Our research group searches beaches, river banks and snowfields for buried objects with ground-penetrating radar, now pulled by hand.
We want a small tracked robot that drives survey lines by itself and tows the radar; we build it for our own and partner groups' experiments.

1. Ten robots a year, at no more than €7,000 each in parts and outside work, without satellite antenna and radar electronics.
2. Climb a 10° sand bank and stay there with the power off. Ground pressure below 10 kPa. Driving forward, pass over 25 mm stones.
3. Keep the 800 MHz radar antennas within 15 mm of level ground. Our pulser and sampler each have an 86 x 36 mm base with two holes 76 mm apart; the control board is 70 x 92 mm.
4. Log distance in steps of 2 mm or less, also when the tracks slip.
5. Carry our 160 mm survey antenna (5/8-11 thread, TNC plug) with a clear view of the sky.
6. Survey at 0.4 m/s or more. 24 V supply, 150 W on average, one hour's work, recharged overnight (10 h).
7. Carry 3 kg of extra instruments on top. Survive a snagged radar at 200 N, where the tracks slip.
8. At most 1.1 x 0.7 x 0.65 m, to fit our van, and 30 kg, for two people to lift.
9. Salt, sand, rain and splashes; -5 to 35 °C, in full sun. No wading.
10. An emergency stop within reach without a hand near the tracks. Releasing it must not restart the robot.
11. We change boards often: the electronics must open for work while still connected.
12. The maker is a small prototype workshop. There is no money for moulds or press tools, and two people assemble with hand tools.

## Design

**What the sand asks for**

I size at the limits: 30 kg plus 3 kg carried is 324 N. On a 10° bank, with an assumed rolling resistance of 0.25 in loose sand, the pull is 324 x (0.174 + 0.246) = 136 N. A snag adds a separate case of 200 N at the hitch.

**Decisions**

1. **Tracks, not wheels.** Four wheels with contact patches of 110 x 50 mm would press with 324 / 22,000 = 14.7 kPa, over the limit. Two belts 110 mm wide, on wheels 180 mm apart, give 324 / 39,600 = 8.2 kPa. I buy the rubber belts, because ten robots cannot pay for a belt mould.

2. **The radar slides behind, between the ruts.** Built into the hull's floor it would sit about 50 mm up, clear of stones but too far from the ground. Pushed ahead, it would dig in. Towed on a skid, its antennas lie 5.5 mm above the sand: 2.5 mm of nylon floor and 3 mm of polypropylene, neither of which blocks radar. The tracks' inner edges are 380 mm apart and the radar housing is 200 mm wide, so it reads undisturbed ground.

3. **Two parallel links, not one drawbar.** A drawbar that steers would jackknife in reverse and leave the radar's heading unknown. Two 6 mm aluminium links, 270 mm between pivots and tied by a bar, keep it square to the robot. They swing 20° up and down, which moves the radar's pivot 92 mm each way. With the whole 200 N on one link:
   - link beside its bush: 200 / (12 x 6) = 2.8 MPa
   - bush: 200 / (8 x 7.5) = 3.3 MPa
   - pivot screw's 4.6 mm neck, loaded 6.6 mm from its foot: 1,320 / 9.6 = 138 MPa

4. **A separate wheel measures distance.** Motor encoders would count slip as progress. A sprung wheel behind the radar turns once in 300 mm; 512 pulses make 0.59 mm each. It reaches 25 mm below the skid and yields to 20 mm above it.

5. **Worm gearmotors, high and dry.** The belt's pitch radius is 12 x 45 / 2π = 85.9 mm, so 136 N needs 5.8 N·m a side. Each drive gives 6.3 N·m rated and 12 N·m peak. At 60 rpm the robot does 0.54 m/s. A spur gearbox wastes less but needs a brake; the self-locking worm saves two brakes and their wiring. On the drive axle itself, a 70 mm gear case would sit 8 mm above the floor, where water collects. I raise the motors 96 mm and drive down by 06B chain, 15:15. At peak the chain pulls 12 / 0.0229 = 524 N, small against its breaking load of about 9 kN. Each motor slides 15 mm to tension its chain.

6. **A stainless half shaft in a sealed housing.** The wheel's middle stands 38.5 mm outside the outer bearing. Allowing 400 N for weight, pull and belt tension, bending in the 12 mm seat is 91 MPa and peak torsion 35 MPa, together 110 MPa; 303 stainless yields at about 240. But this bending reverses at every turn, and the seat's shoulder is drawn sharp: its fillet and fatigue life in salt must be worked out. A lip seal on a hardened sleeve keeps sand from the two 6201 bearings.

7. **A folded tub on two cross members.** The tub is 2 mm 5052 sheet. Two 20 x 40 profiles pass through it and carry the 4 mm crawler frames. If all the weight stands on the rear wheels, 55 mm behind the rear profile, each end of that profile sees 162 x 215 / 160 = 218 N. At 145 mm from the tub wall that is 31.6 N·m; even 1 cm³ of section modulus holds it to 32 MPa. The 2.3 kg battery stands between the profiles, low and with its middle over the short ground contact.

8. **One deck carries the control electronics.** Control box, mast and antenna stand on a deck held by six screws, four of which also hold eyes for straps. It lifts 200 mm with all leads connected, because they hang in loops in the nose and over the battery. The logging computer stands on the board plate's flange, from which four aluminium posts lead its heat into the deck. The 20 x 2 mm mast is clamped at the deck, and its foot is held in an arm of the battery cradle. A 50 N branch at the antenna's seat, 337 mm up, gives 16.9 N·m and 36 MPa.

9. **The stop breaks two circuits.** The yellow station is high on the rear plate, behind the tracks. One contact drops the motor relay and the relay that holds it in; the other disables the driver. Only the separate start button restores motor power.

**How ten a year are made**

- Sheet parts: laser cut and bent, with clinched nuts where a thin sheet needs threads.
- Shells, hood, saddle and wheel arm: PA12, printed from powder. This allows bosses and wells in 2.5 mm walls without a mould, and serves the price aim most.
- Shafts, hubs and housings: turned. Drive wheels: acetal, milled flat in one set-up.
- Gaskets: 3 mm soft foam, laser cut. Landing pads, posts or bushes at the screws stop the squeeze at 2 mm.
- Bought: gearmotors, belts, chains, bearings, battery, all boards but the power board, M12 connectors and the measuring wheel.

**Leads that must keep out of the chains**

Motor, stop and radar leads are tied to the battery cradle. A bow behind the tie lets each motor slide. Stop and radar leads are lashed under the front motor tie. The radar lead lies in clips on the right link, with a loop at each pivot. The four sockets under the box have three codings, so only the two motor leads could be swapped.

**Order of assembly**

1. Press in nuts and melt in inserts; slide the cross members through the tub and seal them.
2. Build the axles into the crawler frames; bolt these on; fit wheels and belts and tension them.
3. Fit motor ties, motors and chains; set the chains; add saddle, rear plate and hood.
4. Build box and mast on the deck; plug in with the deck raised; lower it and screw it down, with the strap eyes under the four corner screws.
5. Press the distance wheel's axle into its first bearing, both into the arm, then the second bearing by both rings at once, so no press force crosses the balls.
6. Pin the radar to its links; strap in the battery from below and close the hatch.

**Check against the brief**

1. Price: not costed; quotes must be totalled against the €7,000 before release. Mould-free shells, bought belts and brakeless drives serve it.
2. Bank: torque not shown, as 5.8 of 6.3 N·m leaves only 8% on an assumed resistance; pull, grip and holding to be tested. If the pull falls short, a smaller motor sprocket must trade speed for torque. Pressure met, 8.2 kPa on average. Stone clearance met: the links are 32 mm up, the radar's cheeks 28 mm, and the skid's prow rises 47 mm. The distance wheel yields by 20 mm, so a 25 mm stone under it also lifts the radar's tail a little.
3. Antenna height: met, 5.5 mm on level ground. Pulser and sampler fit, on posts 76 mm apart; the 70 x 92 mm control board fits if its holes are 62 x 84 mm apart, which the group has yet to confirm.
4. Distance: step met, 0.59 mm; the wheel's own slip on snow is to be tested.
5. Sky view: met; the antenna is the highest part.
6. Speed met, 0.54 m/s. Running time met by calculation: 240 Wh / 150 W = 1.6 h. The 150 W average isn't shown: level sand asks about 202 x 3.5 / 6.3 = 112 W for the motors and 20 W for the electronics, to be measured; on a steep bank the motors alone draw up to 2 x 4.2 A x 24 V = 202 W. Charging met: 5 h at 2 A.
7. Payload: strength met when cool; even on a 20 mm spot in the middle of the lid, 30 N gives an estimated 9 MPa, of about 45 for printed PA12. The lid's creep in full sun is to be worked out; ribs would stiffen it. The lid has no fixing points, so the instruments are held by two 15 mm straps to four eyes on the deck. With all 30 N on one eye, 10 mm from its screw, its foot bends at 26 MPa. The straps are drawn snug and no more, as their pull presses on the lid too. Snag: the links hold, 2.8 MPa of about 275. The pivot screws' necks, at 138 of about 210 for soft 304, also bear their tightening, so torque or a stronger grade has to be set; the inserts in nylon are to be tested.
8. Size met: 0.96 x 0.60 x 0.58 m. Mass met on an estimate of 22 to 24 kg; to be weighed.
9. Cold: met at the logging computer, an industrial board rated from -20 °C. A common one costs less, but its rating starts at 0 °C, 5 degrees too warm. Battery, motor driver, radio and navigation boards have no stated rating yet; they must be ordered for -5 °C and for the heat inside the robot in full sun. Heat to be tested; I estimate 60 °C at the computer's seat in a breeze, against its limit of 70. Rain and salt to be tested.
10. Stop: met. From straight behind one leans over the radar to reach it; from the robot's right side the button is 248 mm in, 80 mm behind the belts and 233 mm above them.
11. Access: met for the control box, by its screwed lid and 200 mm of deck lift. Missed for the radar: its module case lifts only as far as its short inner leads reach. Longer leads must let case and cover lie beside the radar, still connected; where their slack folds away has to be worked out.
12. Tooling: met, no moulds or press tools; clinched parts and bearings need a small hand press.

**Trade-offs and open points**

- The idlers have no recoil spring, so a stone caught in a belt loads the axles directly. Whether they bear it is still to be calculated; if not, a spring goes between each jack screw and its axle, which must then be free to slide in the frame.
- The links do not let the radar roll to a cross slope, and it scrubs sideways in turns.
- The radar's rear lip is only 20 mm high, so reversing over stones is poor.
- The battery comes out below, so the robot must be propped up. A safe way to do this is missing: it needs a stand from which neither robot nor radar can slip on to the hands below. Its height and supports have to be worked out.
- The ground contact is only 180 mm long. With the centre of mass 150 mm up, a 10° bank moves the load 26 mm, of 90 available if it starts in the middle; balance is to be tested.

I haven't drawn two changes yet, the radar's longer inner leads and the stand for changing the battery, so the model that follows lacks them. It isn't released before both are in and the open sums above are done.

design.py (build123d, millimetres) builds the pieces and their assembly, and ends with product, the parts list, where each made piece names the folder of its shop programs. Its other words: bodies: what moves as one, the first standing still; joins: how the copies of a body hold; joints: a tree, each at 0 in the pose drawn; stops: copies that meet at the end of a range; couples: gears, screws, belts and cables; rolls: how it runs on the floor; springs: their two ends; cables: drawn only; order: each copy with the way it comes from, and how far; show: about six seconds of the product at work; along: threaded on before the wire is fixed; yearly: how many are made in a year; spec: the ratings, loads, sizes and flows of such a product; drives: what moves each axis; tools: tool points with their payload. Part 1 of 5:

FILE: design.py
"""Tracked survey robot that tows a ground-penetrating radar. +x is the rear, -y the left; x = 0 is the drive axle."""
import math
from itertools import pairwise

from build123d import *


LEFT, RIGHT = SIDES = (-1, 1)
X, Y, Z = Vector(1, 0, 0), Vector(0, 1, 0), Vector(0, 0, 1)
PITCH = {3: 0.5, 4: 0.7, 5: 0.8, 6: 1, 8: 1.25, 10: 1.5}  # ISO coarse threads
CLEAR = {3: 3.4, 4: 4.5, 5: 5.5, 6: 6.6}  # clearance holes
CLINCH_HOLE = {4: 5.4, 5: 6.4}
STANDOFF_HOLE, STANDOFF_L = 4.2, 8
PILOT = {2.9: 2.3, 3.5: 2.8}  # for tapping screws in nylon
CAP_HEAD, SUNK_HEAD = {3: 5.5, 4: 7, 5: 8.5, 6: 10}, {3: 6.72, 4: 8.96}  # ISO 4762; ISO 10642
NUT = {5: (8, 4.7, 6.2), 6: (10, 5.2, 7), 8: (13, 6.8, 9.2), 10: (16, 8.4, 11.4)}  # across flats, hexagon, whole height
WASHER = {4: (9, 4.3, 0.8), 5: (10, 5.3, 1), 6: (12, 6.4, 1.6), 8: (21, 8.4, 4)}
LEAD_D, PACK_LEAD_D, COAX_D, ENCODER_LEAD_D = 6, 7.5, 5, 4
GLAND_FLATS, GLAND_H, GLAND_NUT, GLAND_THREAD = {12: 15, 16: 19}, {12: 21, 16: 22}, {12: (18, 12, 5), 16: (22, 16, 5)}, 10  # M12 closes on leads of 3.5 to 7, M16 on 4.5 to 10
SOCKET_THREAD, SOCKET_FACE, SOCKET_TAIL, SOCKET_NUT = 16, 10, 13, (19, 16, 3)  # sealed sockets in M12 shells (IEC 61076-2), fitted from inside with their leads on
PLUG_THREAD, PLUG_REACH, PLUG_TURN, PLUG_ARM = 12, 8.5, 27.5, 29  # angled plugs; the turn is measured from the socket's seat
TNC_THREAD, TNC_MATE, TNC_PITCH, TNC_TAIL, TNC_MOUTH = 12.7, 11.1, 25.4 / 28, 8, 36  # 1/2"-28 in the wall, 7/16"-28 under the plug
CLIP_REACH, CLIP_BAND = 11, 1.2  # P-clips: from the screw to the lead
PANEL_SEAL, PANEL_SEAL_T, PANEL_GAP = {12: 16, 13: 18, 16: 20}, 1.2, 1  # rubber washers of what stands in a wall: outside, as sold, squeezed
EDGE = 0.5  # lead-in chamfers
RELIEF = 2.5  # width of bend reliefs
WALL, WELL = 2.5, 5  # printed shells, and the seats of their screws
GASKET_T, GASKET_GAP, LANDING = 3, 2, 7.5  # soft closed-cell foam (ASTM D1056 2A1), squeezed by a third when the bosses round the screws land
SEAM, WALL_SEAL_T, WALL_SEAL_LAP, WALL_SEAL_GRIP = 4, 3, 6, 1.2  # beads of sealant in the tub; rubber collars on what passes through its walls

# Crawlers
AXLE_Z, WHEELBASE, TRACK_Y = 95, 180, 245
TRACK_W, TRACK_PITCH, TRACK_LINKS, TRACK_T, TRACK_ARCH = 110, 45, 20, 6, 9
WHEEL_R, WHEEL_T = 82, 24
TRACK_HOLE = (21, 26)
LUG_BASE, LUG_TOP = 14, 9
HORN_H, HORN_Y, HORN_W = 12, 14, 8
TEETH, TOOTH_H, TOOTH_BASE, TOOTH_TIP, TOOTH_ROOT = 12, 8, 14, 8, 4.5
HUB_PCD, HUB_SCREWS, HUB_D, HUB_T, HUB_SPIGOT, HUB_L = 70, 6, 86, 8, 30, 40
ARCH_DROP = (WHEELBASE ** 2 / 4 - TRACK_ARCH ** 2) / (2 * TRACK_ARCH)  # centre of the upper run's arc, below the axles
ARCH_REACH = math.hypot(WHEELBASE / 2, ARCH_DROP)
FRAME_Y, FRAME_T, FRAME_R, FRAME_FRONT, FRAME_EAR = 200, 4, 43, -232, 173
TENSION = 10  # travel of the idler's axle
BLOCK_X, BLOCK_SIZE, BLOCK_SCREWS, JACK_Z, JACK_L = -143, (14, 36, 18), 22, 10, 45  # tensioner, inboard of the frame where a spanner reaches it
JACK_COLLAR = (24, 10.5, 16)
SHOE_W, SHOE_TIP, SHOE_FOOT, SHOE_Z, SHOE_SCREWS, SHOE_THREAD = 72, 50, (30, 14), 68, 16, 15  # heights above the axles

# Axles
BEARING_BORE, BEARING_D, BEARING_W, BEARING_RACE = 12, 32, 10, 18.4  # 6201-2RS, stainless
SLIP, TIGHT = 0.03, 0.01  # taken off a shaft where a hub slides on; added under a bearing (m5)
HOUSING_SEAT, IDLER_BORE = BEARING_D - 0.015, BEARING_D - 0.09  # M7 in aluminium; tighter in acetal
IDLER_FLOAT = 0.15  # the wheel is captive between its bearings, and doesn't load them endwise
KEY, KEY_DEPTH, KEY_TOP, SHORT_KEY, LONG_KEY = 4, 2.5, 7.8, 20, 32  # DIN 6885 on 12 mm
HOUSING_NOSE, HOUSING_NOSE_D, HOUSING_TAIL_D, HOUSING_BORE = 22, 44, 40, 25
HOUSING_FLANGE, HOUSING_FLANGE_T, HOUSING_PCD = 72, 8, 58
SEAT_Z = 1.5  # shoulder of the outer bearing, from the flange
CLIP_GROOVE, CLIP_SLOT, CLIP_T = 33.7, 1.3, 1.2  # DIN 472, 32
SEAL_D, SEAL_W = 18, 7  # DIN 3760, 18 x 32 x 7
SHAFT_D, SHAFT_THREAD = 17, 16
COLLAR_D, COLLAR_STEP, NECK_D, NECK_FLATS, IDLER_THREAD, IDLER_HUB_D, IDLER_HUB_L = 26, 17, 14, 10.1, 16, 52, 40

# Chassis
SHEET, THICK_SHEET, THICK_BEND = 2, 3, 4  # the thin sheet is bent at a radius of one thickness
NOSE_X, BULK_X, TUB_Y, TUB_Z, TUB_TOP = -316, 112, 100, 50, 190
NOSE_SLOPE = 22
DRAIN_D, FLOOR_DRAINS = 8, [(x, side * 84) for x in (-278, 100) for side in SIDES]  # one in each corner of the floor, so the tub empties on any slope
TOP_FLANGE, TOP_FLANGE_X = 18, (-255, -18)
REAR_FLANGE, REAR_FLANGE_Z, REAR_SCREWS = 22, (74, 172), (86, 160)
REAR_SCREW_Y = 87
DECK_X, DECK_Y, SKIRT_Z, DECK_Z = (-350, -76), 104, 126, TUB_TOP + SHEET  # it ends ahead of the motors and lifts off with box and mast
DECK_LIFT = 200  # so far it rises with all its leads plugged in
DECK_SCREWS, SADDLE_SCREWS = [[(x, side * 89) for side in SIDES for x in places] for places in ((-243, -166, -88), (-46,))]
EYE_SCREWS, EYE_W, EYE_HEEL, EYE_EAR, EYE_H, EYE_SLOT = [DECK_SCREWS[k] for k in (0, 2, 3, 5)], 22, 8, 10, 16, (16, 4)  # the deck's corner screws hold eyes for 15 mm straps
MEMBER_X, MEMBER_Z, MEMBER_W, MEMBER_H = (-215, -55), 80, 20, 40  # 20-series profile
SLOT_W, SLOT_LIP, SLOT_ROOM, SLOT_DEPTH, MEMBER_CORE, MEMBER_THREAD = 6.2, 1.8, 11, 6, 4.2, 15
MEMBER_TOP = MEMBER_Z + MEMBER_H / 2
CORNER_LEG, CORNER_W, CORNER_HOLE = 28, 20, 18
PLATE_Y, PLATE_TOP, PLATE_FLANGE, PLATE_FLANGE_Z, PLATE_CORNER, PLATE_NOTCH_Z = 124, 505, 26, (80, 420), (45, 26), 72
PLATE_HOLES = [(-60, 371, 72), (60, 371, 72), (0, 296, 70), (-77, 262, 48), (77, 262, 48)]
PAD_SIZE, TRIM_SIZE = (18, 170, 4), (44, 12, 2)
PLATE_SOCKETS = [(25, 110), (55, 110)]  # stop and radar lead
PLATE_CLIPS = [(101, 222), (101, 320)]  # of the stop lead

# Stop station, high on the back of the upright plate and clear of the tracks
STATION_AT, STATION_SIZE, STATION_R, STATION_RIM, STATION_BOSS, STATION_SEAT = (40, 447), (96, 56, 44), 6, 5.5, 16, 7
STATION_SCREWS = [(a * (STATION_SIZE[0] / 2 - 9), b * (STATION_SIZE[1] / 2 - 9)) for a in SIDES for b in SIDES]
STOP_X, START_X, STOP_TABS, START_TABS, START_TRAVEL, STATION_SOCKET_Z = 12, -24, (9, 13), 5, 1.5, 14

# Battery
BATTERY, BATTERY_R, BATTERY_X = (128, 140, 80), 6, sum(MEMBER_X) / 2
OPENING_PLAY, CRADLE_PLAY = 0.6, 2  # the opening in the floor locates the pack
CRADLE_Y, CRADLE_TAB, CRADLE_SCREW_Y = 66, (126, 22), 48
FOAM, FOAM_T, FOAM_SET, FOAM_X = (16, 120), 6, 2, 52  # two strips near the cradle's walls press the pack on its hatch
CROWN_Z = TUB_Z + BATTERY[2] + FOAM_T - FOAM_SET
GROMMET_HOLE, GROMMET_BORE, GROMMET_D, GROMMET_LIP = 40, 32, 46, 2  # over the middle of the pack, so it fits either way round
PACK_PLUG, PACK_SOCKET, PACK_GRIP = (22, 11, 24), 8, 0.06  # the pack's own sealed plug, how deep it sits, and how tight
STRAP_X, STRAP_W, STRAP_T = 34, 20, 2  # two straps keep the pack in its cradle while the hatch is off
HARNESS_Y, HARNESS_HOLE, HARNESS_HOLES = 35, 6, 16  # a cable tie through two holes in the cradle's crown holds the tub's four leads
HATCH, HATCH_SCREWS = (164, 176), [(x, side * 80) for side in SIDES for x in (-55, 0, 55)] + [(end * 73, 0) for end in SIDES]
HATCH_DRAINS = [(x, side * 58) for x in (-54, 0, 54) for side in SIDES]  # in the three bays between the straps, on which the pack stands; it shields them from splashes
HATCH_Z, HATCH_SPACER = TUB_Z - GASKET_GAP - THICK_SHEET, (7.1, 4.2, THICK_SHEET + GASKET_GAP)

# Gearmotors and chains
CHAIN_PITCH, CHAIN_LINKS, CHAIN_TEETH, CHAIN_Y = 9.525, 36, 15, 88  # 06B-1
CHAIN_C = (CHAIN_LINKS - CHAIN_TEETH) * CHAIN_PITCH / 2
SPROCKET_T, SPROCKET_L, SPROCKET_HUB, SPROCKET_OD, ROLLER = 5.3, 25, 34, 49.7, 6.35
OUTPUT_Z = 191
OUTPUT_X = math.sqrt(CHAIN_C ** 2 - (OUTPUT_Z - AXLE_Z) ** 2)
CHAIN_ANGLE = math.degrees(math.atan2(OUTPUT_Z - AXLE_Z, OUTPUT_X))
MOTOR_Y, MOTOR_FACE_Y, WORM_RISE, MOTOR_PCD, MOTOR_PILOT = 40, 60, 36, 52, 24
CAN_D, CAN_L, CAP_L, MOTOR_FLANGE_D, MOTOR_FLANGE_X, GEAR_CASE_D = 64, 51, 12, 68, (-35, -24), 70
MOTOR_PLATE_T, MOTOR_PLATE_R, FORK_JAW, FORK_PLAY = 5, 9, 8, 0.3
TIE_D, TIE_SPIGOT_D, TIE_SPIGOT_L, TIE_THREAD, TIE_HOLE, TIE_PLAY = 18, 10, 13, 20, 5, 0.1
MOTOR_TIES = [(-54, -41), (32, -59)]  # about the output, ahead of the chain and behind it
CHAIN_SET = 15  # each motor slides aft on the ties by itself, along its can, and takes up 3% of its chain
LASHING_TURN = 45  # a cable tie holds stop and radar lead crosswise under the front tie, away from the right chain
CAN_Z, CAN_HOLE, CAN_SEAL_T = OUTPUT_Z + WORM_RISE, CAN_D + 1, 2
SADDLE_LAP, GABLE_T, GABLE_PLAY = 8, 3, 0.5
HOOD_X, HOOD_Y, HOOD_Z, HOOD_TOP, HOOD_R, COWL_R, COWL_L = -15, 103.5, 168, 244, 10, 39.5, 24 + CHAIN_SET
HOOD_END, HOOD_FLANGE = BULK_X - GASKET_GAP, (HOOD_Y + 3, 86, 224)  # its rear flange: outer and inner edge at the sides, lower edge at the top
HOOD_SCREWS = [(side * y, z) for y, z in ((25, 231), (93, 202)) for side in SIDES]

# Mast
MAST_X, MAST_Y, MAST_D, MAST_WALL, MAST_Z, MAST_TOP = -298, -83, 20, 2, 92, 495
STAY_R, STAY_ROOT = 14, 46  # the battery cradle's arm holds the mast's foot
CLAMP_X, CLAMP_Y, CLAMP_H, CLAMP_SLIT, PINCH_Y, PINCH_SEAT = (-14, 36), (-14, 26), 30, 1.5, 18, 6  # about the mast
CLAMP_R, CLAMP_SCREWS, CLAMP_THREAD, PINCH_THREAD = 4, [(24, -5), (24, 7)], 10, 14
MAST_RING, MAST_RING_SEAT = (19, 2), (24.8, 1.6)  # O-ring round the mast, squeezed by a fifth under the deck
ADAPTER_D, ADAPTER_H, ADAPTER_SPIGOT, ADAPTER_SCREW = 22, 34, 24, 12
STUD_D, STUD_PITCH, STUD_L, STUD_RELIEF = 15.875, 25.4 / 11, 17, 4  # 5/8"-11 UNC survey thread
DISH_D, DISH_RISE, DISH_RIM, DISH_H, DISH_SOCKET = 160, 31, 9, 52, 36
TAPE_Z, TAPE_L, TAPE_T, COIL_TAPE_L = 370, 46, 0.5, 60
MAST_TIE_Z, MAST_TIE_TURN, MAST_TIE_REACH, CABLE_TIE = 309, -130, 14, (3.6, 1.2)

# Control box
BOX_X, BOX_L, BOX_W, BOX_H, BOX_R, BOX_RIM, BOX_RIB_Z, LID_H = -189, 214, 136, 96, 8, 6.5, 78, 16
BOX_Z = DECK_Z + GASKET_GAP
BOX_RIB, LID_TAB_X, LID_TAB = (3, 3), (0, 52), (4, 4)  # proud, high
LID_SCREWS = [(a * (BOX_L / 2 - 9), b * (BOX_W / 2 - 9)) for a in (-1, 0, 1) for b in SIDES]
BOX_SCREWS = [(x, side * 52) for x in (-40, 80) for side in SIDES]
BOX_BOSS, LID_BOSS = 9, 16
BOARD_POST = (12, CLEAR[4], GASKET_GAP + BOX_BOSS)  # four of them carry the board plate through the floor, and lead its heat into the deck
O_RING, O_RING_SEAT, BOX_FOOT = (BOARD_POST[0], 2.5), 17.8, (21, GASKET_GAP - 0.3)  # round each post, squeezed by a fifth; the feet stop short, so the posts bear
FLOOR_WAYS, DECK_WAY = [(-66, 25 * k) for k in range(-2, 3)], 25  # the battery's gland, then the sockets of left and right motor, stop and radar
COAX_AT = (-81, 19)  # x, z on the left wall
KNOB_Y, KNOB_Z, SWITCH_HOLE, SWITCH_PANEL, FUSE_HOLE = 37, 80, 23, 2, 13
VENT_AT, CHARGE_AT = (8, 58), (-25, 62)  # breather and charging socket, x, z on the right wall
SINK_Z, SINK_W, SINK_H, SINK_BASE, SINK_FIN, SINK_FINS, SINK_PITCH, SINK_FIN_T = 35, 96, 60, 4, 10, 10, 8, 2
SINK_PAD, SINK_SCREWS, SINK_SEAL = (70, 46, 5), (88, 44), (79, 59)
SINK_WINDOW = (SINK_PAD[0] + 1, SINK_PAD[1] + 1)
DRIVER_SCREWS, DRIVER_THREAD = (48, 38), 6
BOARD_PLATE_X, BOARD_PLATE_W, BOARD_FLANGE_X, BOARD_FLANGE = (-49, 88), 116, 99.5, (96, 83)  # the flange's back; its width and height
PCB_T, PCB_X, PCB_SIZE, PCB_SCREWS = 1.6, -7, (80, 92), (72, 84)
SOCKETS = {"battery": (-31, -24), "motor": (-31, 24), "stop": (22, 36), "radar": (4, 36), "logic": (33, -19), "logger": (33, 4)}  # on the power board
RECEIVER_AT, RECEIVER_SIZE, RECEIVER_SCREWS = (62, 26), (46, 40), (38, 32)
CONTROLLER_AT, CONTROLLER_SIZE = (62, -22), (48, 48, 15)
COMPUTER_Z, COMPUTER_SIZE, COMPUTER_SCREWS, COMPUTER_SHIFT = 65, (56, 85), (49, 58), -10  # Raspberry Pi format: M2.5, 3.5 from one end; its ports look up
GAP_PAD = (40, 40, 6)
RADIO_AT, RADIO_SIZE, RADIO_SOCKET, RADIO_THREAD = (51, 43), (36, 60, 10), (0, 8), 7  # x, z on the left wall
RADIO_SCREWS, NYLON_WASHER = [(-14, -26.5), (14, -26.5)], (7, 3.2, 0.5)  # their heads show outside

# Hitch
TOW_X, TOW_Z, LINK_L, LINK_ANGLE = 87, 43, 270, 10
TOW_SWING = (-20, 20)  # from level: the radar drops and rises 92 about the plane of the tracks
LINK_W, LINK_T, LINK_TAIL, LINK_TIP, LINK_BAR = 22, 6, 36, 10, 75
LINK_CLIPS = (95, 205)  # on the right link's outer face
LUG_T, LUG_R, LUG_STOPS, LUG_TOP_SCREW = 4, 10, (-28, 18), (-4, 45)
PIVOT_D, PIVOT_L, BUSH_D, BUSH_L, BUSH_FLANGE, BUSH_T = 8, 8, 10, 7.5, 15, 1
LINK_Y = TUB_Y + LUG_T + (PIVOT_L - BUSH_L) / 2 + BUSH_T
BAR_D, BAR_THREAD, PIVOT_HOLE, STOP_R = 12, 14, 6.2, 28

# Radar, about its pivot
RADAR_PITCH, RADAR_SWING = 8, (-20, 20)  # the swing is from the links
RADAR_X, RADAR_L, RADAR_W, RADAR_R, RADAR_RIM = -20, 266, 200, 26, 7
RADAR_FLOOR, RADAR_SPLIT, RADAR_TOP, RADAR_RAMP, RADAR_KNEE = -43, 13, 46, (25, 21), 12
RADAR_TAIL = RADAR_X + RADAR_L / 2
SHOULDER = [(RADAR_SPLIT + GASKET_GAP, 0, 0.3), (26, 0.5, 1), (35, 2.5, 4), (42, 6.5, 11), (RADAR_TOP, 11, 19)]  # height, set-in at the ends and at the sides
COVER_BOSS, COVER_SCREW_IN = 17, 10
COVER_SCREWS = [(x, side * (RADAR_W / 2 - COVER_SCREW_IN)) for x in (-90, 52) for side in SIDES]
COVER_SCREWS += [(RADAR_X + end * (RADAR_L / 2 - COVER_SCREW_IN), 0) for end in SIDES]  # these hold nose and tail down on the gasket
COVER_RIB_T, COVER_RIB_H = 3, 10  # ribs under the roof keep it flat against the module's gasket
SKID_T, SKID_W, SKID_SCREW_Y = 3, 190, 60
SKID_LIPS, SKID_SCREW_S, PROW_RIB = {-1: 72, 1: 30}, {-1: 54, 1: 18}, 10  # up the front and rear ramp; the prow is higher than all that the hull clears
CHEEK_T, CHEEK_SCREWS = 4, [(-112, 0), (-60, -6), (21, -4)]
CHEEK = [(-126, -18, 5), (34, -18, 5), (34, 17, 6), (-52, 47, 120), (-126, 37, 5)]
SHIELD_X, SHIELD, SHIELD_T, SHIELD_POST, FEED_D = (-72, 32), (98, 150, 41.5), 1, 38, 8
ABSORBER_T, WING, WING_T, WING_GAP = 20, (70, 66, 6), 0.5, 4
MODULE_X, MODULE_SIZE, MODULE_PLATE_X, MODULE_PLATE_W = 11.5, (173, 130, 30), (-118, 104), 142
MODULE_SCREWS = [(MODULE_X + a * 76.5, b * 55) for a in SIDES for b in SIDES]
MODULE_PLATE_Z = RADAR_TOP + GASKET_GAP
MODULE_Z, MODULE_R, MODULE_RIM, MODULE_BOSS, MODULE_WELL = MODULE_PLATE_Z + THICK_SHEET + GASKET_GAP, 5, 5.5, 17, 8
CONTROL_X, CONTROL_SIZE, CONTROL_SCREWS = -25, (70, 92), (62, 84)
MODULE_WAY, MODULE_WAY_D, MODULE_SOCKET_Z, MODULE_VENT_X, LED_AT = 19, 14, 14, -20, (50, 10)

# Distance wheel
RADAR_GLAND_X, FLEX_LOOP = 76, (121, -169)  # the encoder's lead enters the left wall, parallel to the arm's pivot, by a level loop with its crown here
ARM_X, ARM_Y, ARM_Z, ARM_L, ARM_T, ARM_R = 129, -23, -1, 45, 10, 7
ARM_SWING = 30  # each way: the tyre reaches 25 below the skid, and gives way 20 above it
ARM_HEEL, ARM_PIN, ARM_EYE, ARM_PLAY, PIN_HEAD = 9, 5, 5.1, 0.4, (8, 1.5)
ARM_HUB, ARM_PEG, BARREL_D, BARREL_L = (8.6, 9), (16, 4), 34, 20  # hub under the spring; place and size of the peg under its leg
E_CLIP, E_CLIP_SLOT = (9, 4, 0.7), 0.75  # DIN 6799, 4
TAIL_CHEEK, TAIL_SCREWS, TAIL_BACK, TAIL_REACH, TAIL_TOP = 5, 40, 4, 14, 22
TAIL_GAP = (-ARM_T / 2 - ARM_HUB[1] - ARM_PLAY, ARM_T / 2 + ARM_PLAY)
TAIL_W, TAIL_Y = TAIL_GAP[1] - TAIL_GAP[0] + 2 * TAIL_CHEEK, sum(TAIL_GAP) / 2
SPRING_R, SPRING_WIRE, SPRING_PITCH, SPRING_TURNS, SPRING_LEGS, SPRING_FREE = 5.5, 1.2, 1.3, 5.25, (17, 19), 60  # torsion spring, wound up by 60 degrees in mid-swing
SPRING_Y = [-ARM_T / 2 - SPRING_WIRE - turns * SPRING_PITCH for turns in (0, SPRING_TURNS)]  # of the bracket's leg and the arm's
WHEEL_BORE, WHEEL_BEARING_D, WHEEL_BEARING_W, WHEEL_RACE, WHEEL_FLANGE = 8, 19, 6, 11.5, (22, 1.5)  # F698-2RS, stainless
BARREL_BORE, WHEEL_TIGHT = WHEEL_BEARING_D - 0.08, 0.005  # the outer rings are pressed into nylon; k5 under the inner ones
AXLE_HEAD, AXLE_FLAT, MAGNET = 4.5, 0.5, (6, 2.5)
ENCODER_L, ENCODER_PCD, ENCODER_OUTLET = 12, 28, (9, 8)
MEASURE_D, MEASURE_W, MEASURE_TYRE, MEASURE_HUB = 300 / math.pi, 16, 9, (18, 8)  # 300 mm a turn


# ---------------------------------------------------------------- features

def polar(r, degrees):
    return r * math.cos(math.radians(degrees)), r * math.sin(math.radians(degrees))


def ring_of(pcd, count, start=0):
    return [polar(pcd / 2, start + 360 * k / count) for k in range(count)]


def corners_of(size, x=0, y=0):
    return [(x + a * size[0] / 2, y + b * size[1] / 2) for a, b in ((-1, -1), (1, -1), (1, 1), (-1, 1))]


def oblong(size, r, x=0, y=0):
    return [(*p, r) for p in corners_of(size, x, y)]


def border(points, r):
    """Corners of a plate that keeps r round its outer holes, which are listed anticlockwise."""
    points = [Vector(*p) for p in points]
    outs = [Z.cross(a - b).normalized() for a, b in pairwise(points + points[:1])]
    return [(*tuple(p + (a + b) / (1 + a.dot(b)) * r)[:2], r) for p, a, b in zip(points, outs[-1:] + outs, outs)]


def inset(size, r, by, x=0):
    return oblong((size[0] - 2 * by, size[1] - 2 * by), max(r - by, 2), x)


def level(z):
    return Plane.XY.offset(z)


def side_view(y):
    """Sketch in x, z; extrudes toward -y."""
    return Plane.XZ.offset(-y)


def end_view(x):
    """Sketch in y, z; extrudes toward +x."""
    return Plane.YZ.offset(x)


def outline(plane, corners):
    """A closed sketch through corners (x, y) or (x, y, radius)."""
    points, turns = [Vector(*c[:2]) for c in corners], []
    for k, (c, p) in enumerate(zip(corners, points)):
        a, b = (points[k - 1] - p).normalized(), (points[(k + 1) % len(points)] - p).normalized()
        r, half = c[2] if len(c) > 2 else 0, math.radians(a.get_angle(b)) / 2
        turns.append([p + a * (r / math.tan(half)), p + (a + b).normalized() * (r / math.sin(half) - r), p + b * (r / math.tan(half))] if r else [p])
    with BuildSketch(plane) as sketch:
        with BuildLine():
            for before, turn in zip(turns[-1:] + turns, turns):
                if (turn[0] - before[-1]).length > 1e-6:
                    Line(before[-1], turn[0])
                if len(turn) == 3:
                    ThreePointArc(*turn)
        make_face()
    return sketch.sketch


def prism(plane, corners, length, mode=Mode.ADD):
    extrude(outline(plane, corners), amount=length, dir=plane.z_dir, mode=mode)


def lathe(profile, mode=Mode.ADD):
    """Revolves (radius, z) corners about z."""
    revolve(outline(Plane.XZ, profile), Axis.Z, mode=mode)


def folded(path, t, r=None):
    """Corners of a sheet's section along its middle line, bent at the inside radius r."""
    points, r = [Vector(*p) for p in path], r or t
    lefts = [Z.cross(b - a).normalized() for a, b in pairwise(points)]
    mitres = [lefts[0], *[(a + b) / (1 + a.dot(b)) for a, b in pairwise(lefts)], lefts[-1]]
    turns = [0, *[math.copysign(1, a.cross(b).Z) for a, b in pairwise(lefts)], 0]
    faces = [[(*tuple(p + m * (side * t / 2))[:2], abs(turn) * (r if turn == side else r + t)) for p, m, turn in zip(points, mitres, turns)] for side in SIDES]
    return faces[0] + faces[1][::-1]


def block(x, y, z, mode=Mode.ADD):
    with Locations((sum(x) / 2, sum(y) / 2, sum(z) / 2)):
        Box(abs(x[1] - x[0]), abs(y[1] - y[0]), abs(z[1] - z[0]), mode=mode)


def span(size, middle=0):
    return middle - size / 2, middle + size / 2


def aim(at, way):
    """A place whose z points along way."""
    return Plane(at, z_dir=way).location


def rods(places, way, d, length, mode=Mode.ADD):
    with Locations(*[aim(at, way) for at in places]):
        Cylinder(d / 2, length, align=(Align.CENTER, Align.CENTER, Align.MIN), mode=mode)


def holes(places, way, d, length):
    rods(places, way, d, length, Mode.SUBTRACT)


def tapped(places, way, m, depth):
    """Blind threads, drilled three pitches deeper."""
    holes(places, way, m, depth)
    holes(places, way, m - PITCH[m], depth + 3 * PITCH[m])


def on(z, points):
    return [(x, y, z) for x, y in points]


def ring(outside, bore, length, edge=0):
    with BuildPart() as part:
        rods([(0, 0, 0)], Z, outside, length)
        holes([(0, 0, 0)], Z, bore, length)
        if edge:
            chamfer(part.edges().filter_by(GeomType.CIRCLE), edge)
    return part.part


def tie_rod(d, half, depth):
    """Round bar, tapped M6 at both ends."""
    with BuildPart() as bar:
        Cylinder(d / 2, 2 * half)
        chamfer(bar.edges().filter_by(GeomType.CIRCLE), EDGE)
        for end in SIDES:
            tapped([(0, 0, end * half)], -end * Z, 6, depth)
    return bar.part


def bosses(screws, size, z, height, mode=Mode.ADD):
    for x, y in screws:
        prism(level(z), oblong((size, size), 5.5, x, y), height, mode)


def gasket(size, r, rim, screws, boss, x=0):
    """A frame with an ear round each screw, so that no screw's hole leads past it."""
    with BuildPart() as frame:
        prism(Plane.XY, inset(size, r, 0.5, x), GASKET_T)
        prism(Plane.XY, inset(size, r, rim - 0.5, x), GASKET_T, Mode.SUBTRACT)
        bosses(screws, boss - 0.5, 0, GASKET_T)
        holes(on(0, screws), Z, LANDING + 0.5, GASKET_T)
    return frame.part


# ---------------------------------------------------------------- chassis

def lug_screws():
    """About the tow pivot. The heads of the first two end the link's swing."""
    clear = LINK_W / 2 + CAP_HEAD[5] / 2
    stops = [Vector(s, clear).rotate(Axis.Z, angle) for s, angle in zip(LUG_STOPS, TOW_SWING)]
    return [(p.X, p.Y) for p in stops] + [LUG_TOP_SCREW]


NOSE_ROOT = NOSE_X + NOSE_SLOPE + 10  # where the nose leaves the floor


def make_tub():
    t, bend = SHEET, 2 * SHEET
    wall, floor, knee, tongue = TUB_Y - t / 2, TUB_Z + t / 2, NOSE_ROOT, TUB_Y - t - 0.4
    with BuildPart() as tub:
        prism(end_view(knee), folded([(-wall, TUB_TOP), (-wall, floor), (wall, floor), (wall, TUB_TOP)], t), BULK_X - 0.5 - knee)
        prism(side_view(tongue), folded([(knee - RELIEF, floor), (NOSE_X + NOSE_SLOPE, floor), (NOSE_X + t / 2, floor + NOSE_SLOPE - t / 2), (NOSE_X + t / 2, TUB_TOP)], t), 2 * tongue)
        block((knee - RELIEF, knee), span(2 * (TUB_Y - bend - 1)), (TUB_Z, TUB_Z + t))
        for side in SIDES:
            skin, outside = (side * (TUB_Y - t), side * TUB_Y), side * TUB_Y
            block((NOSE_X, knee), skin, (TUB_Z + bend + 1, TUB_TOP))  # cheek beside the sloped nose
            block((TOP_FLANGE_X[0] - RELIEF, TOP_FLANGE_X[1] + RELIEF), skin, (TUB_TOP - bend - 2, TUB_TOP), Mode.SUBTRACT)
            prism(end_view(TOP_FLANGE_X[0]), folded([(side * wall, TUB_TOP - bend - 2), (side * wall, TUB_TOP - t / 2), (side * (TUB_Y - TOP_FLANGE), TUB_TOP - t / 2)], t), TOP_FLANGE_X[1] - TOP_FLANGE_X[0])
            block((BULK_X - bend - 2, BULK_X), skin, (REAR_FLANGE_Z[0] - RELIEF, REAR_FLANGE_Z[1] + RELIEF), Mode.SUBTRACT)
            prism(level(REAR_FLANGE_Z[0]), folded([(BULK_X - bend - 2, side * wall), (BULK_X - t / 2, side * wall), (BULK_X - t / 2, side * (TUB_Y - REAR_FLANGE))], t), REAR_FLANGE_Z[1] - REAR_FLANGE_Z[0])
            for x in MEMBER_X:
                block(span(MEMBER_W + 0.6, x), skin, span(MEMBER_H + 0.6, MEMBER_Z), Mode.SUBTRACT)
            holes([(0, outside, AXLE_Z)], -side * Y, HOUSING_TAIL_D + 0.4, t)
            holes([(x, outside, MEMBER_TOP + CORNER_HOLE) for x in MEMBER_X] + [(TOW_X + x, outside, TOW_Z + z) for x, z in lug_screws()], -side * Y, CLEAR[5], t)
            holes([(BULK_X, side * REAR_SCREW_Y, z) for z in REAR_SCREWS], -X, CLINCH_HOLE[5], t)
            holes([(OUTPUT_X + x, outside, OUTPUT_Z + z) for x, z in MOTOR_TIES], -side * Y, CLEAR[6], t)
        holes(on(TUB_TOP, DECK_SCREWS + SADDLE_SCREWS), -Z, CLINCH_HOLE[4], t)
        prism(level(TUB_Z), inset(BATTERY, BATTERY_R, -OPENING_PLAY, BATTERY_X), t, Mode.SUBTRACT)  # the battery comes out below
        for x in span(2 * STRAP_X, BATTERY_X):
            prism(level(TUB_Z), oblong((STRAP_W + 2, BATTERY[1] + 2 * STRAP_T + 2), 1, x), t, Mode.SUBTRACT)
        holes([(BATTERY_X + x, y, TUB_Z) for x, y in HATCH_SCREWS], Z, CLINCH_HOLE[4], t)
        holes(on(TUB_Z, FLOOR_DRAINS), Z, DRAIN_D, t)
    return tub.part


def make_nose_seam():
    """Sealant in the corner between the nose and its cheek."""
    wall, floor, shift = NOSE_X + SHEET, TUB_Z + SHEET, SHEET / 2 * math.tan(math.radians(45 / 2))
    foot, bead, top = NOSE_X + NOSE_SLOPE + shift, wall + 1.5, floor + SEAM + 2
    with BuildPart() as seam:
        prism(side_view(SEAM / 2), [(NOSE_ROOT, floor), (NOSE_ROOT, top), (foot, top), (bead, top + foot - bead), (bead, TUB_TOP), (wall, TUB_TOP), (wall, floor + foot - wall, SHEET), (foot, floor, SHEET)], SEAM)
    return seam.part


def make_rear_seam():
    """Sealant between the tub and the upright plate, up to the rear flanges and over their reliefs."""
    wall, floor, length = TUB_Y - SHEET - SEAM / 2, TUB_Z + SHEET + SEAM / 2, 2 * SHEET + RELIEF
    with BuildPart() as seam:
        prism(end_view(BULK_X - length), [(*c[:2], min(c[2], SHEET)) for c in folded([(-wall, REAR_FLANGE_Z[0]), (-wall, floor), (wall, floor), (wall, REAR_FLANGE_Z[0])], SEAM)], length)
    return seam.part


def make_deck():
    t, skirt, top = SHEET, DECK_Y - SHEET / 2, DECK_Z - SHEET / 2
    with BuildPart() as deck:
        prism(end_view(DECK_X[0]), folded([(-skirt, SKIRT_Z), (-skirt, top), (skirt, top), (skirt, SKIRT_Z)], t), DECK_X[1] - DECK_X[0])
        fillet(deck.edges().filter_by(Axis.Y).group_by(Axis.Z)[0], 3)
        holes([(MAST_X, MAST_Y, DECK_Z)], -Z, MAST_D + 0.6, t)
        holes(on(DECK_Z, DECK_SCREWS + [(MAST_X + x, MAST_Y + y) for x, y in CLAMP_SCREWS]), -Z, CLEAR[4], t)
        holes([(BOX_X + x, y, DECK_Z) for x, y in BOX_SCREWS], -Z, CLINCH_HOLE[4], t)
        (x, first), (_, last) = FLOOR_WAYS[0], FLOOR_WAYS[-1]
        prism(level(TUB_TOP), oblong((DECK_WAY, last - first + DECK_WAY), DECK_WAY / 2, BOX_X + x, (first + last) / 2), t, Mode.SUBTRACT)  # the box's gland and plugs hang through
    return deck.part


def make_strap_eye():
    """About its deck screw; the ear stands toward the control box."""
    t = SHEET
    with BuildPart() as eye:
        prism(end_view(-EYE_W / 2), folded([(-EYE_HEEL, t / 2), (EYE_EAR, t / 2), (EYE_EAR, EYE_H)], t), EYE_W)
        fillet(eye.edges().filter_by(Axis.Y).group_by(Axis.Z)[-1], 3)
        fillet(eye.edges().filter_by(Axis.Z).group_by(Axis.Y)[0], 3)
        holes([(0, 0, 0)], Z, CLEAR[4], t)
        prism(side_view(EYE_EAR + t), oblong(EYE_SLOT, 1.5, 0, EYE_H - 6), 2 * t, Mode.SUBTRACT)
    return eye.part


def plate_threads():
    """M4, for the stop station and the clips of its lead."""
    return [(STATION_AT[0] + y, STATION_AT[1] + z) for y, z in STATION_SCREWS] + PLATE_CLIPS


def make_upright_plate():
    t = THICK_SHEET
    web, flange, mid = PLATE_Y - t - THICK_BEND, PLATE_Y - t / 2, BULK_X + t / 2
    with BuildPart() as plate:
        prism(end_view(BULK_X), [(-TUB_Y, TUB_Z, 3), (TUB_Y, TUB_Z, 3), (TUB_Y, PLATE_NOTCH_Z, 3), (web, PLATE_NOTCH_Z, 3), (web, PLATE_TOP - PLATE_CORNER[1], 15), (web - PLATE_CORNER[0], PLATE_TOP, 15),
                                 (-web, PLATE_TOP, 3), (-web, PLATE_NOTCH_Z, 3), (-TUB_Y, PLATE_NOTCH_Z, 3)], t)
        front = BULK_X + t - PLATE_FLANGE
        prism(level(PLATE_FLANGE_Z[0]), folded([(front, -flange), (mid, -flange), (mid, flange), (front, flange)], t, THICK_BEND), PLATE_FLANGE_Z[1] - PLATE_FLANGE_Z[0])
        fillet(plate.edges().filter_by(Axis.Y).group_by(Axis.X)[0], 3)
        for y, z, d in PLATE_HOLES + [(*p, SOCKET_THREAD + 0.2) for p in PLATE_SOCKETS] + [(*p, 4) for p in plate_threads()]:
            holes([(BULK_X, y, z)], X, d, t)
        holes([(BULK_X, *p) for p in HOOD_SCREWS], X, 4, t)
        holes([(BULK_X, side * REAR_SCREW_Y, z) for side in SIDES for z in REAR_SCREWS], X, CLEAR[5], t)
    return plate.part


def make_flange_pad():
    with BuildPart() as pad:
        prism(Plane.XY, oblong(PAD_SIZE[:2], 3), PAD_SIZE[2])
    return pad.part


def member_section():
    """Outline of the 20 x 40 profile with its six slots, and of the hollow between its cores."""
    a, b, room = MEMBER_W / 2, MEMBER_H / 2, SLOT_ROOM / 2
    half = [(SLOT_W / 2, 0), (SLOT_W / 2, SLOT_LIP), (room, SLOT_LIP), (room, SLOT_DEPTH - 2.6), (room - 2.6, SLOT_DEPTH)]
    slot = [(-s, d) for s, d in half] + half[::-1]
    points = []
    for turn, reach, length, centres in ((0, b, a, [0]), (90, a, b, [-a, a]), (180, b, a, [0]), (270, a, b, [-a, a])):
        face = [(1 - length, 0), *[(c + s, d) for c in centres for s, d in slot], (length - 1, 0)]
        points += [tuple(Vector(s, d - reach).rotate(Axis.Z, turn))[:2] for s, d in face]
    hollow = [(-8, -2.6), (-5.6, -2.6), (-2.4, -5.8), (2.4, -5.8), (5.6, -2.6), (8, -2.6)]
    return points, hollow + [(-x, -y) for x, y in hollow]


def make_cross_member():
    points, hollow = member_section()
    with BuildPart() as member:
        prism(level(-FRAME_Y), points, 2 * FRAME_Y)
        prism(level(-FRAME_Y), hollow, 2 * FRAME_Y, Mode.SUBTRACT)
        holes([(0, y, -FRAME_Y) for y in span(MEMBER_W)], Z, MEMBER_CORE, 2 * FRAME_Y)
        for end in SIDES:
            holes([(0, y, end * FRAME_Y) for y in span(MEMBER_W)], -end * Z, 5, MEMBER_THREAD)
    return member.part


def make_member_seal():
    """Its fingers fill the profile's six slots where it leaves the tub."""
    with BuildPart() as seal:
        prism(Plane.XY, oblong((MEMBER_W + 2 * WALL_SEAL_LAP, MEMBER_H + 2 * WALL_SEAL_LAP), 4), WALL_SEAL_T)
        prism(Plane.XY, member_section()[0], WALL_SEAL_T, Mode.SUBTRACT)
    return seal.part


def make_housing_seal():
    return ring(HOUSING_TAIL_D + 2 * WALL_SEAL_LAP, HOUSING_TAIL_D - WALL_SEAL_GRIP, WALL_SEAL_T)


def make_corner_bracket():
    t = THICK_SHEET
    with BuildPart() as bracket:
        prism(end_view(-CORNER_W / 2), folded([(-CORNER_LEG, t / 2), (-t / 2, t / 2), (-t / 2, CORNER_LEG)], t, THICK_BEND), CORNER_W)
        holes([(0, -CORNER_HOLE, 0)], Z, CLEAR[5], t)
        holes([(0, 0, CORNER_HOLE)], -Y, CLINCH_HOLE[5], t)
    return bracket.part


def make_battery_cradle():
    """A hat section on both cross members, whose tops are z = 0. Its arm holds the foot of the mast."""
    t, gap, top = SHEET, MEMBER_X[1] - MEMBER_X[0], CROWN_Z - MEMBER_TOP
    reach, wall, tab, crown = (gap + MEMBER_W) / 2, (gap - MEMBER_W - t) / 2 - 1, (BATTERY[1] + t) / 2 + CRADLE_PLAY, top + t / 2
    x, y, r = MAST_X - BATTERY_X, MAST_Y, STAY_R
    with BuildPart() as cradle:
        prism(side_view(CRADLE_Y), folded([(-reach, t / 2), (-wall, t / 2), (-wall, crown), (wall, crown), (wall, t / 2), (reach, t / 2)], t), 2 * CRADLE_Y)
        prism(end_view(-CRADLE_TAB[0] / 2), folded([(-tab, top - CRADLE_TAB[1]), (-tab, crown), (tab, crown), (tab, top - CRADLE_TAB[1])], t), CRADLE_TAB[0])
        prism(Plane.XY, [(-reach, -CRADLE_Y), (-reach, STAY_ROOT - CRADLE_Y), (x - r, y + r, r), (x - r, y - r, r), (x + r / 2, y - r, r)], t)
        holes([(x, y, 0)], Z, MAST_D + 0.6, t)
        holes(on(0, corners_of((gap, 2 * CRADLE_SCREW_Y))), Z, CLEAR[5], t)
        holes([(0, 0, top)], Z, GROMMET_HOLE, t)
        holes([(0, across, top) for across in span(HARNESS_HOLES, HARNESS_Y)], Z, HARNESS_HOLE, t)
    return cradle.part


def make_battery_pad():
    with BuildPart() as pad:
        prism(Plane.XY, oblong(FOAM, 3), FOAM_T)
    return pad.part


def make_battery_hatch():
    with BuildPart() as hatch:
        prism(Plane.XY, oblong(HATCH, 8), THICK_SHEET)
        holes(on(0, HATCH_SCREWS), Z, HATCH_SPACER[0], THICK_SHEET)
        holes(on(0, HATCH_DRAINS), Z, DRAIN_D, THICK_SHEET)
    return hatch.part


def make_hatch_gasket():
    with BuildPart() as frame:
        prism(Plane.XY, inset(HATCH, 8, 0.5), GASKET_T)
        prism(Plane.XY, oblong((BATTERY[0] + 2, BATTERY[1] + 2 * STRAP_T + 2), BATTERY_R), GASKET_T, Mode.SUBTRACT)
        holes(on(0, HATCH_SCREWS), Z, LANDING, GASKET_T)
    return frame.part


def make_motor_plate():
    """About the gearmotor's output. Both forks slide on the ties' spigots, which carry the motor while its chain is set. Flat, so it serves both sides."""
    (front, high), (rear, low) = MOTOR_TIES
    screws, half, reach = ring_of(MOTOR_PCD, 3), (TIE_SPIGOT_D + FORK_PLAY) / 2, CHAIN_SET + 6
    crown, back = border(screws, MOTOR_PLATE_R)[1], rear + half + FORK_JAW

    def fork(x, z):
        return [(x - reach, z + half, 2), (x + half, z + half, half), (x + half, z - half, half), (x - reach, z - half, 2)]

    with BuildPart() as plate:
        prism(Plane.XY, [(front - reach, high + half + FORK_JAW, 2), *fork(front, high), (front - reach, low + half, 2), *fork(rear, low)[1:], (rear - reach, low - half - FORK_JAW, 2),
                         (back, low - half - FORK_JAW, 8), (back, 0, 20), crown, (crown[0], high + half + FORK_JAW, 6)], MOTOR_PLATE_T)
        holes([(0, 0, 0)], Z, MOTOR_PILOT + 0.3, MOTOR_PLATE_T)
        holes(on(0, screws), Z, CLEAR[5], MOTOR_PLATE_T)
    return plate.part


def tie_profile():
    """One half, from the shoulder to the spigot's end."""
    e, body, spigot, end = EDGE, TIE_D / 2, TIE_SPIGOT_D / 2, MOTOR_FACE_Y + TIE_SPIGOT_L
    return [(body, MOTOR_FACE_Y - e), (body - e, MOTOR_FACE_Y), (spigot, MOTOR_FACE_Y), (spigot, end - e), (spigot - e, end)]


def make_motor_tie():
    half = tie_profile()
    end = half[-1][1]
    with BuildPart() as tie:
        lathe([*half, (0, end), (0, -end), *[(r, -z) for r, z in half[::-1]]])
        for side in SIDES:
            tapped([(0, 0, side * end)], -side * Z, 6, TIE_THREAD)
        holes([(0, -TIE_D / 2, 0)], Y, TIE_HOLE, TIE_D)  # a pin holds it here while its screws are turned
    return tie.part


TIE_SPACER = (TIE_D, TIE_SPIGOT_D + 0.2, TUB_Y - SHEET - MOTOR_FACE_Y - MOTOR_PLATE_T - TIE_PLAY)


def make_tie_spacer():
    return ring(*TIE_SPACER, EDGE)


def hood_arches(less=0, foot=HOOD_Z):
    """The sections of the hood and of its cowl over the motors' flanges, set in by less."""
    return [[(-half + less, foot), (half - less, foot), (half - less, top - less, r - less), (-half + less, top - less, r - less)]
            for half, top, r in ((HOOD_Y, HOOD_TOP, HOOD_R), (MOTOR_Y + COWL_R, CAN_Z + COWL_R, COWL_R))]


def hood_flange():
    (outer, inner, lintel), skirt, rim = HOOD_FLANGE, HOOD_Y - WALL, TUB_TOP + 1
    half = [(inner, lintel, 3), (inner, rim, 2), (skirt, rim, 0), (skirt, HOOD_Z, 0), (outer, HOOD_Z, 0), (outer, HOOD_TOP, HOOD_R)]
    return half + [(-y, z, r) for y, z, r in half[::-1]]


def cans_at(x):
    return [(x, side * MOTOR_Y, CAN_Z) for side in SIDES]


SADDLE_TOP, GABLE_X = TUB_TOP + WALL, HOOD_X + WALL + CAN_SEAL_T


def make_drive_hood():
    """Its front wall and skirts lap over the saddle's gable and the tub; four screws draw its rear flange on to a gasket."""
    (hull, cowl), (room, cowl_room) = hood_arches(), hood_arches(WALL)
    screws = [(BULK_X, *p) for p in HOOD_SCREWS]
    with BuildPart() as hood:
        prism(end_view(HOOD_X), hull, HOOD_END - HOOD_X)
        prism(end_view(HOOD_X), cowl, COWL_L)
        prism(end_view(HOOD_X + WALL), room, BULK_X - HOOD_X, Mode.SUBTRACT)
        prism(end_view(HOOD_X + WALL), cowl_room, COWL_L - 2 * WALL, Mode.SUBTRACT)
        block((HOOD_X, HOOD_X + WALL + 1.5), span(2 * HOOD_Y), (HOOD_Z, SADDLE_TOP), Mode.SUBTRACT)  # the front wall stands on the saddle
        holes(cans_at(HOOD_X), X, CAN_HOLE, WALL)
        for side in SIDES:
            block((HOOD_X, HOOD_X + WALL), span(CAN_HOLE, side * MOTOR_Y), (SADDLE_TOP, CAN_Z), Mode.SUBTRACT)
        prism(end_view(HOOD_END - WALL), hood_flange(), WALL)
        rods([(HOOD_END, *p) for p in HOOD_SCREWS], -X, 10, 14)
        rods(screws, -X, LANDING, GASKET_GAP)
        holes(screws, -X, PILOT[3.5], 14.5)
    return hood.part


def make_hood_gasket():
    with BuildPart() as frame:
        prism(Plane.XY, hood_flange(), GASKET_T)
        holes(on(0, HOOD_SCREWS), Z, LANDING + 0.5, GASKET_T)
    return frame.part


def make_motor_saddle():
    """Covers the tub between deck and hood. Its gable rises inside the hood, and turns what passes the hood's front wall out over the tub's sides."""
    front, gable = DECK_X[1] + 0.5, hood_arches(WALL + GABLE_PLAY, TUB_TOP)
    with BuildPart() as saddle:
        prism(end_view(front), [(-HOOD_Y, HOOD_Z), (HOOD_Y, HOOD_Z), (HOOD_Y, SADDLE_TOP, 3), (-HOOD_Y, SADDLE_TOP, 3)], HOOD_X + WALL - front)
        block((front, HOOD_X + WALL), span(2 * (HOOD_Y - WALL)), (HOOD_Z, TUB_TOP), Mode.SUBTRACT)
        block(span(2 * SADDLE_LAP, front), span(2 * (TUB_Y - TOP_FLANGE) - 1), (TUB_TOP - WALL, TUB_TOP))  # the deck laps over this lip
        block((HOOD_X, GABLE_X), span(2 * (HOOD_Y - WALL - GABLE_PLAY)), (TUB_TOP, SADDLE_TOP))
        for arch in gable:
            prism(end_view(GABLE_X), arch, GABLE_T)
        holes(cans_at(GABLE_X), X, CAN_HOLE, GABLE_T)
        holes(on(TUB_TOP, SADDLE_SCREWS), Z, CLEAR[4], WALL)
    return saddle.part

def make_can_seal():
    """On the gable's face. It hugs both motors' cans, which slide through it when a chain is set."""
    with BuildPart() as seal:
        prism(Plane.XY, hood_arches(WALL + GABLE_PLAY, SADDLE_TOP)[1], CAN_SEAL_T)
        holes([(side * MOTOR_Y, CAN_Z, 0) for side in SIDES], Z, CAN_D - WALL_SEAL_GRIP, CAN_SEAL_T)
    return seal.part


# ---------------------------------------------------------------- crawlers

WHEEL_Y = TRACK_Y - WHEEL_T / 2  # inner face of the wheels
HUB_Y = WHEEL_Y - HUB_T
FRAME_OUT = FRAME_Y + FRAME_T
HOUSING_TAIL = TUB_Y - SHEET - 1.5 - FRAME_Y  # the tub's wall carries it
SHAFT_END = CHAIN_Y + SPROCKET_T / 2 - SPROCKET_L
SLEEVE_Y = FRAME_Y + SEAT_Z + BEARING_W
SPACER_Y = CHAIN_Y + SPROCKET_T / 2
KEY_Y = [(SHAFT_END + SPROCKET_L / 2 + 0.5, SHORT_KEY), (HUB_Y + HUB_L / 2, LONG_KEY)]
IDLER_SEAT = TRACK_Y - IDLER_HUB_L / 2 - FRAME_OUT


def frame_screws():
    """About the drive axle: cross members, axle housing, tensioner, shoe."""
    return ([(x, z - AXLE_Z) for x in MEMBER_X for z in span(MEMBER_W, MEMBER_Z)], ring_of(HOUSING_PCD, 4, 45),
            [(BLOCK_X, z) for z in span(BLOCK_SCREWS)], [(x, SHOE_Z) for x in span(SHOE_SCREWS, -WHEELBASE / 2)])


def make_crawler_frame():
    r, ear, middle = FRAME_R, FRAME_EAR - AXLE_Z, -WHEELBASE / 2
    with BuildPart() as frame:
        prism(Plane.XY, [(FRAME_FRONT, -r, 8), (r, -r, r), (r, r, r), (middle + 45, r, 15), (middle + 18, ear, 8), (middle - 18, ear, 8), (middle - 50, r - 15, 15), (FRAME_FRONT, r - 15, 25)], FRAME_T)
        holes([(0, 0, 0)], Z, HOUSING_NOSE_D + 0.3, FRAME_T)
        holes(on(0, sum(frame_screws(), [])), Z, CLEAR[5], FRAME_T)
        with BuildSketch():
            with Locations((-WHEELBASE, 0)):
                SlotOverall(TENSION + NECK_D + 4, NECK_FLATS + 0.3)
        extrude(amount=FRAME_T, mode=Mode.SUBTRACT)
    return frame.part


def housing_profiles():
    """Outside and inside, from the tail to the nose; z = 0 is the flange's face."""
    e, tail, nose, flange, seat, bore = EDGE, HOUSING_TAIL_D / 2, HOUSING_NOSE_D / 2, HOUSING_FLANGE / 2, HOUSING_SEAT / 2, HOUSING_BORE / 2
    back, floor = -HOUSING_FLANGE_T, HOUSING_TAIL + BEARING_W + 0.5  # the outer bearing alone locates the shaft
    outside = [(tail - 1, HOUSING_TAIL), (tail, HOUSING_TAIL + 1), (tail, back - 3), (tail + 3, back), (flange - e, back), (flange, back + e), (flange, -e), (flange - e, 0), (nose, 0), (nose, HOUSING_NOSE - 1), (nose - 1, HOUSING_NOSE)]
    inside = [(seat + e, HOUSING_TAIL), (seat, HOUSING_TAIL + 1), (seat, floor), (bore, floor), (bore, SEAT_Z), (seat, SEAT_Z), (seat, HOUSING_NOSE - 1), (seat + e, HOUSING_NOSE)]
    return outside, inside


def make_axle_housing():
    outside, inside = housing_profiles()
    with BuildPart() as housing:
        lathe(outside + inside[::-1])
        holes([(0, 0, SEAT_Z + BEARING_W)], Z, CLIP_GROOVE, CLIP_SLOT)
        holes(on(0, frame_screws()[1]), -Z, 5, HOUSING_FLANGE_T)
    return housing.part


def thread_end(m, start, end):
    """A threaded tip from its shoulder, with a relief and a chamfer."""
    way, p = math.copysign(1, end - start), PITCH[m]
    root = m / 2 - 0.7 * p
    return [(root, start), (root, start + way * 2 * p), (m / 2, start + way * 2 * p), (m / 2, end - way * 0.7 * p), (root, end)]


def shaft_profile():
    """z is the distance from the robot's middle."""
    e, seat, slip, body = EDGE, (BEARING_BORE + TIGHT) / 2, (BEARING_BORE - SLIP) / 2, SHAFT_D / 2
    inner, outer, end = FRAME_Y + HOUSING_TAIL, FRAME_Y + SEAT_Z, HUB_Y + HUB_L - 1
    return [(slip - e, SHAFT_END), (slip, SHAFT_END + e), (slip, inner - 1), (seat, inner), (seat, inner + BEARING_W), (body, inner + BEARING_W), (body, outer), (seat, outer), (seat, SLEEVE_Y), (slip, SLEEVE_Y + 1),
            (slip, end - e), (slip - e, end), *thread_end(8, end, end + SHAFT_THREAD)]


def keyway(z, length):
    """In a 12 mm shaft, toward +x."""
    prism(end_view(BEARING_BORE / 2 - KEY_DEPTH), oblong((KEY, length), KEY / 2, 0, z), KEY, Mode.SUBTRACT)


def make_drive_shaft():
    profile = shaft_profile()
    with BuildPart() as shaft:
        lathe([(0, profile[0][1]), *profile, (0, profile[-1][1])])
        for z, length in KEY_Y:
            keyway(z, length)
    return shaft.part


SLEEVE = (SEAL_D, BEARING_BORE + 0.1, HUB_Y - SLEEVE_Y)
SPROCKET_SPACER = (COLLAR_STEP, BEARING_BORE + 0.1, FRAME_Y + HOUSING_TAIL - SPACER_Y)
IDLER_SPACER = (COLLAR_STEP, BEARING_BORE + 0.1, IDLER_HUB_L - 2 * BEARING_W)


def make_seal_sleeve():
    return ring(*SLEEVE, EDGE)


def make_sprocket_spacer():
    return ring(*SPROCKET_SPACER, EDGE)


def make_idler_spacer():
    return ring(*IDLER_SPACER, EDGE)


def make_jack_collar():
    return ring(*JACK_COLLAR, EDGE)


def hub_profiles():
    e, flange, spigot, bore = EDGE, HUB_D / 2, (HUB_SPIGOT - 0.1) / 2, BEARING_BORE / 2
    return ([(flange - e, 0), (flange, e), (flange, HUB_T - e), (flange - e, HUB_T), (spigot, HUB_T), (spigot, HUB_L - 1), (spigot - 1, HUB_L)], [(bore + e, 0), (bore, e), (bore, HUB_L - e), (bore + e, HUB_L)])


def make_drive_hub():
    outside, inside = hub_profiles()
    with BuildPart() as hub:
        lathe(outside + inside[::-1])
        block((0, KEY_TOP), span(KEY), (0, HUB_L), Mode.SUBTRACT)
        holes(on(0, ring_of(HUB_PCD, HUB_SCREWS)), Z, 5, HUB_T)
    return hub.part


def make_drive_wheel():
    with BuildPart() as wheel:
        with BuildSketch() as rim:
            Circle(WHEEL_R)
            with PolarLocations(WHEEL_R, TEETH, start_angle=180 / TEETH):
                Polygon((-1, -TOOTH_BASE / 2), (TOOTH_H, -TOOTH_TIP / 2), (TOOTH_H, TOOTH_TIP / 2), (-1, TOOTH_BASE / 2), align=None)
            fillet([v for v in rim.vertices() if math.hypot(v.X, v.Y) < WHEEL_R + 1 and abs(v.Y) > 1], TOOTH_ROOT)
            fillet([v for v in rim.vertices() if math.hypot(v.X, v.Y) > WHEEL_R + TOOTH_H - 1], 2)
        extrude(amount=WHEEL_T)
        holes([(0, 0, 0)], Z, HUB_SPIGOT, WHEEL_T)
        holes(on(0, ring_of(HUB_PCD, HUB_SCREWS)), Z, CLEAR[5], WHEEL_T)
    return wheel.part


def idler_axle_profile():
    """z = 0 is the crawler frame's outer face."""
    e, seat, collar, step = EDGE, BEARING_BORE / 2, COLLAR_D / 2, COLLAR_STEP / 2
    neck, end = 1 - FRAME_T, IDLER_SEAT + IDLER_HUB_L - 1
    return [*thread_end(10, neck, neck - JACK_COLLAR[2] - IDLER_THREAD)[::-1], (NECK_D / 2 - e, neck), (NECK_D / 2, neck + e), (NECK_D / 2, 0), (collar - e, 0), (collar, e), (collar, IDLER_SEAT - 2 - e), (collar - e, IDLER_SEAT - 2),
            (step, IDLER_SEAT - 2), (step, IDLER_SEAT), (seat, IDLER_SEAT), (seat, end - e), (seat - e, end), *thread_end(10, end, end + IDLER_THREAD)]


def make_idler_axle():
    profile = idler_axle_profile()
    with BuildPart() as axle:
        lathe([(0, profile[0][1]), *profile, (0, profile[-1][1])])
        for side in SIDES:  # the flats run in the frame's slot, and hold the axle while its nuts are tightened
            block(span(NECK_D), (side * NECK_FLATS / 2, side * NECK_D), (-FRAME_T, 0), Mode.SUBTRACT)
    return axle.part


def idler_profiles():
    """One half, from the middle plane to the hub's end."""
    hub, half, end, seat = IDLER_HUB_D / 2, WHEEL_T / 2, IDLER_HUB_L / 2, IDLER_BORE / 2
    floor = end - BEARING_W - IDLER_FLOAT
    return ([(WHEEL_R, half - 3), (WHEEL_R - 3, half), (hub + 8, half), (hub, end - 2), (hub - 2, end)], [(HOUSING_BORE / 2, floor), (seat, floor), (seat, end - 1), (seat + EDGE, end)])


def make_idler_wheel():
    outside, inside = idler_profiles()
    half = outside + inside[::-1]
    with BuildPart() as wheel:
        lathe(half + [(r, -z) for r, z in half[::-1]])
    return wheel.part


def make_tensioner_block():
    with BuildPart() as part:
        prism(Plane.XY, oblong(BLOCK_SIZE[:2], 2), BLOCK_SIZE[2])
        holes([(0, y, 0) for y in span(BLOCK_SCREWS)], Z, 5, BLOCK_SIZE[2])
        holes([(-BLOCK_SIZE[0] / 2, 0, JACK_Z)], X, 6, BLOCK_SIZE[0])
    return part.part
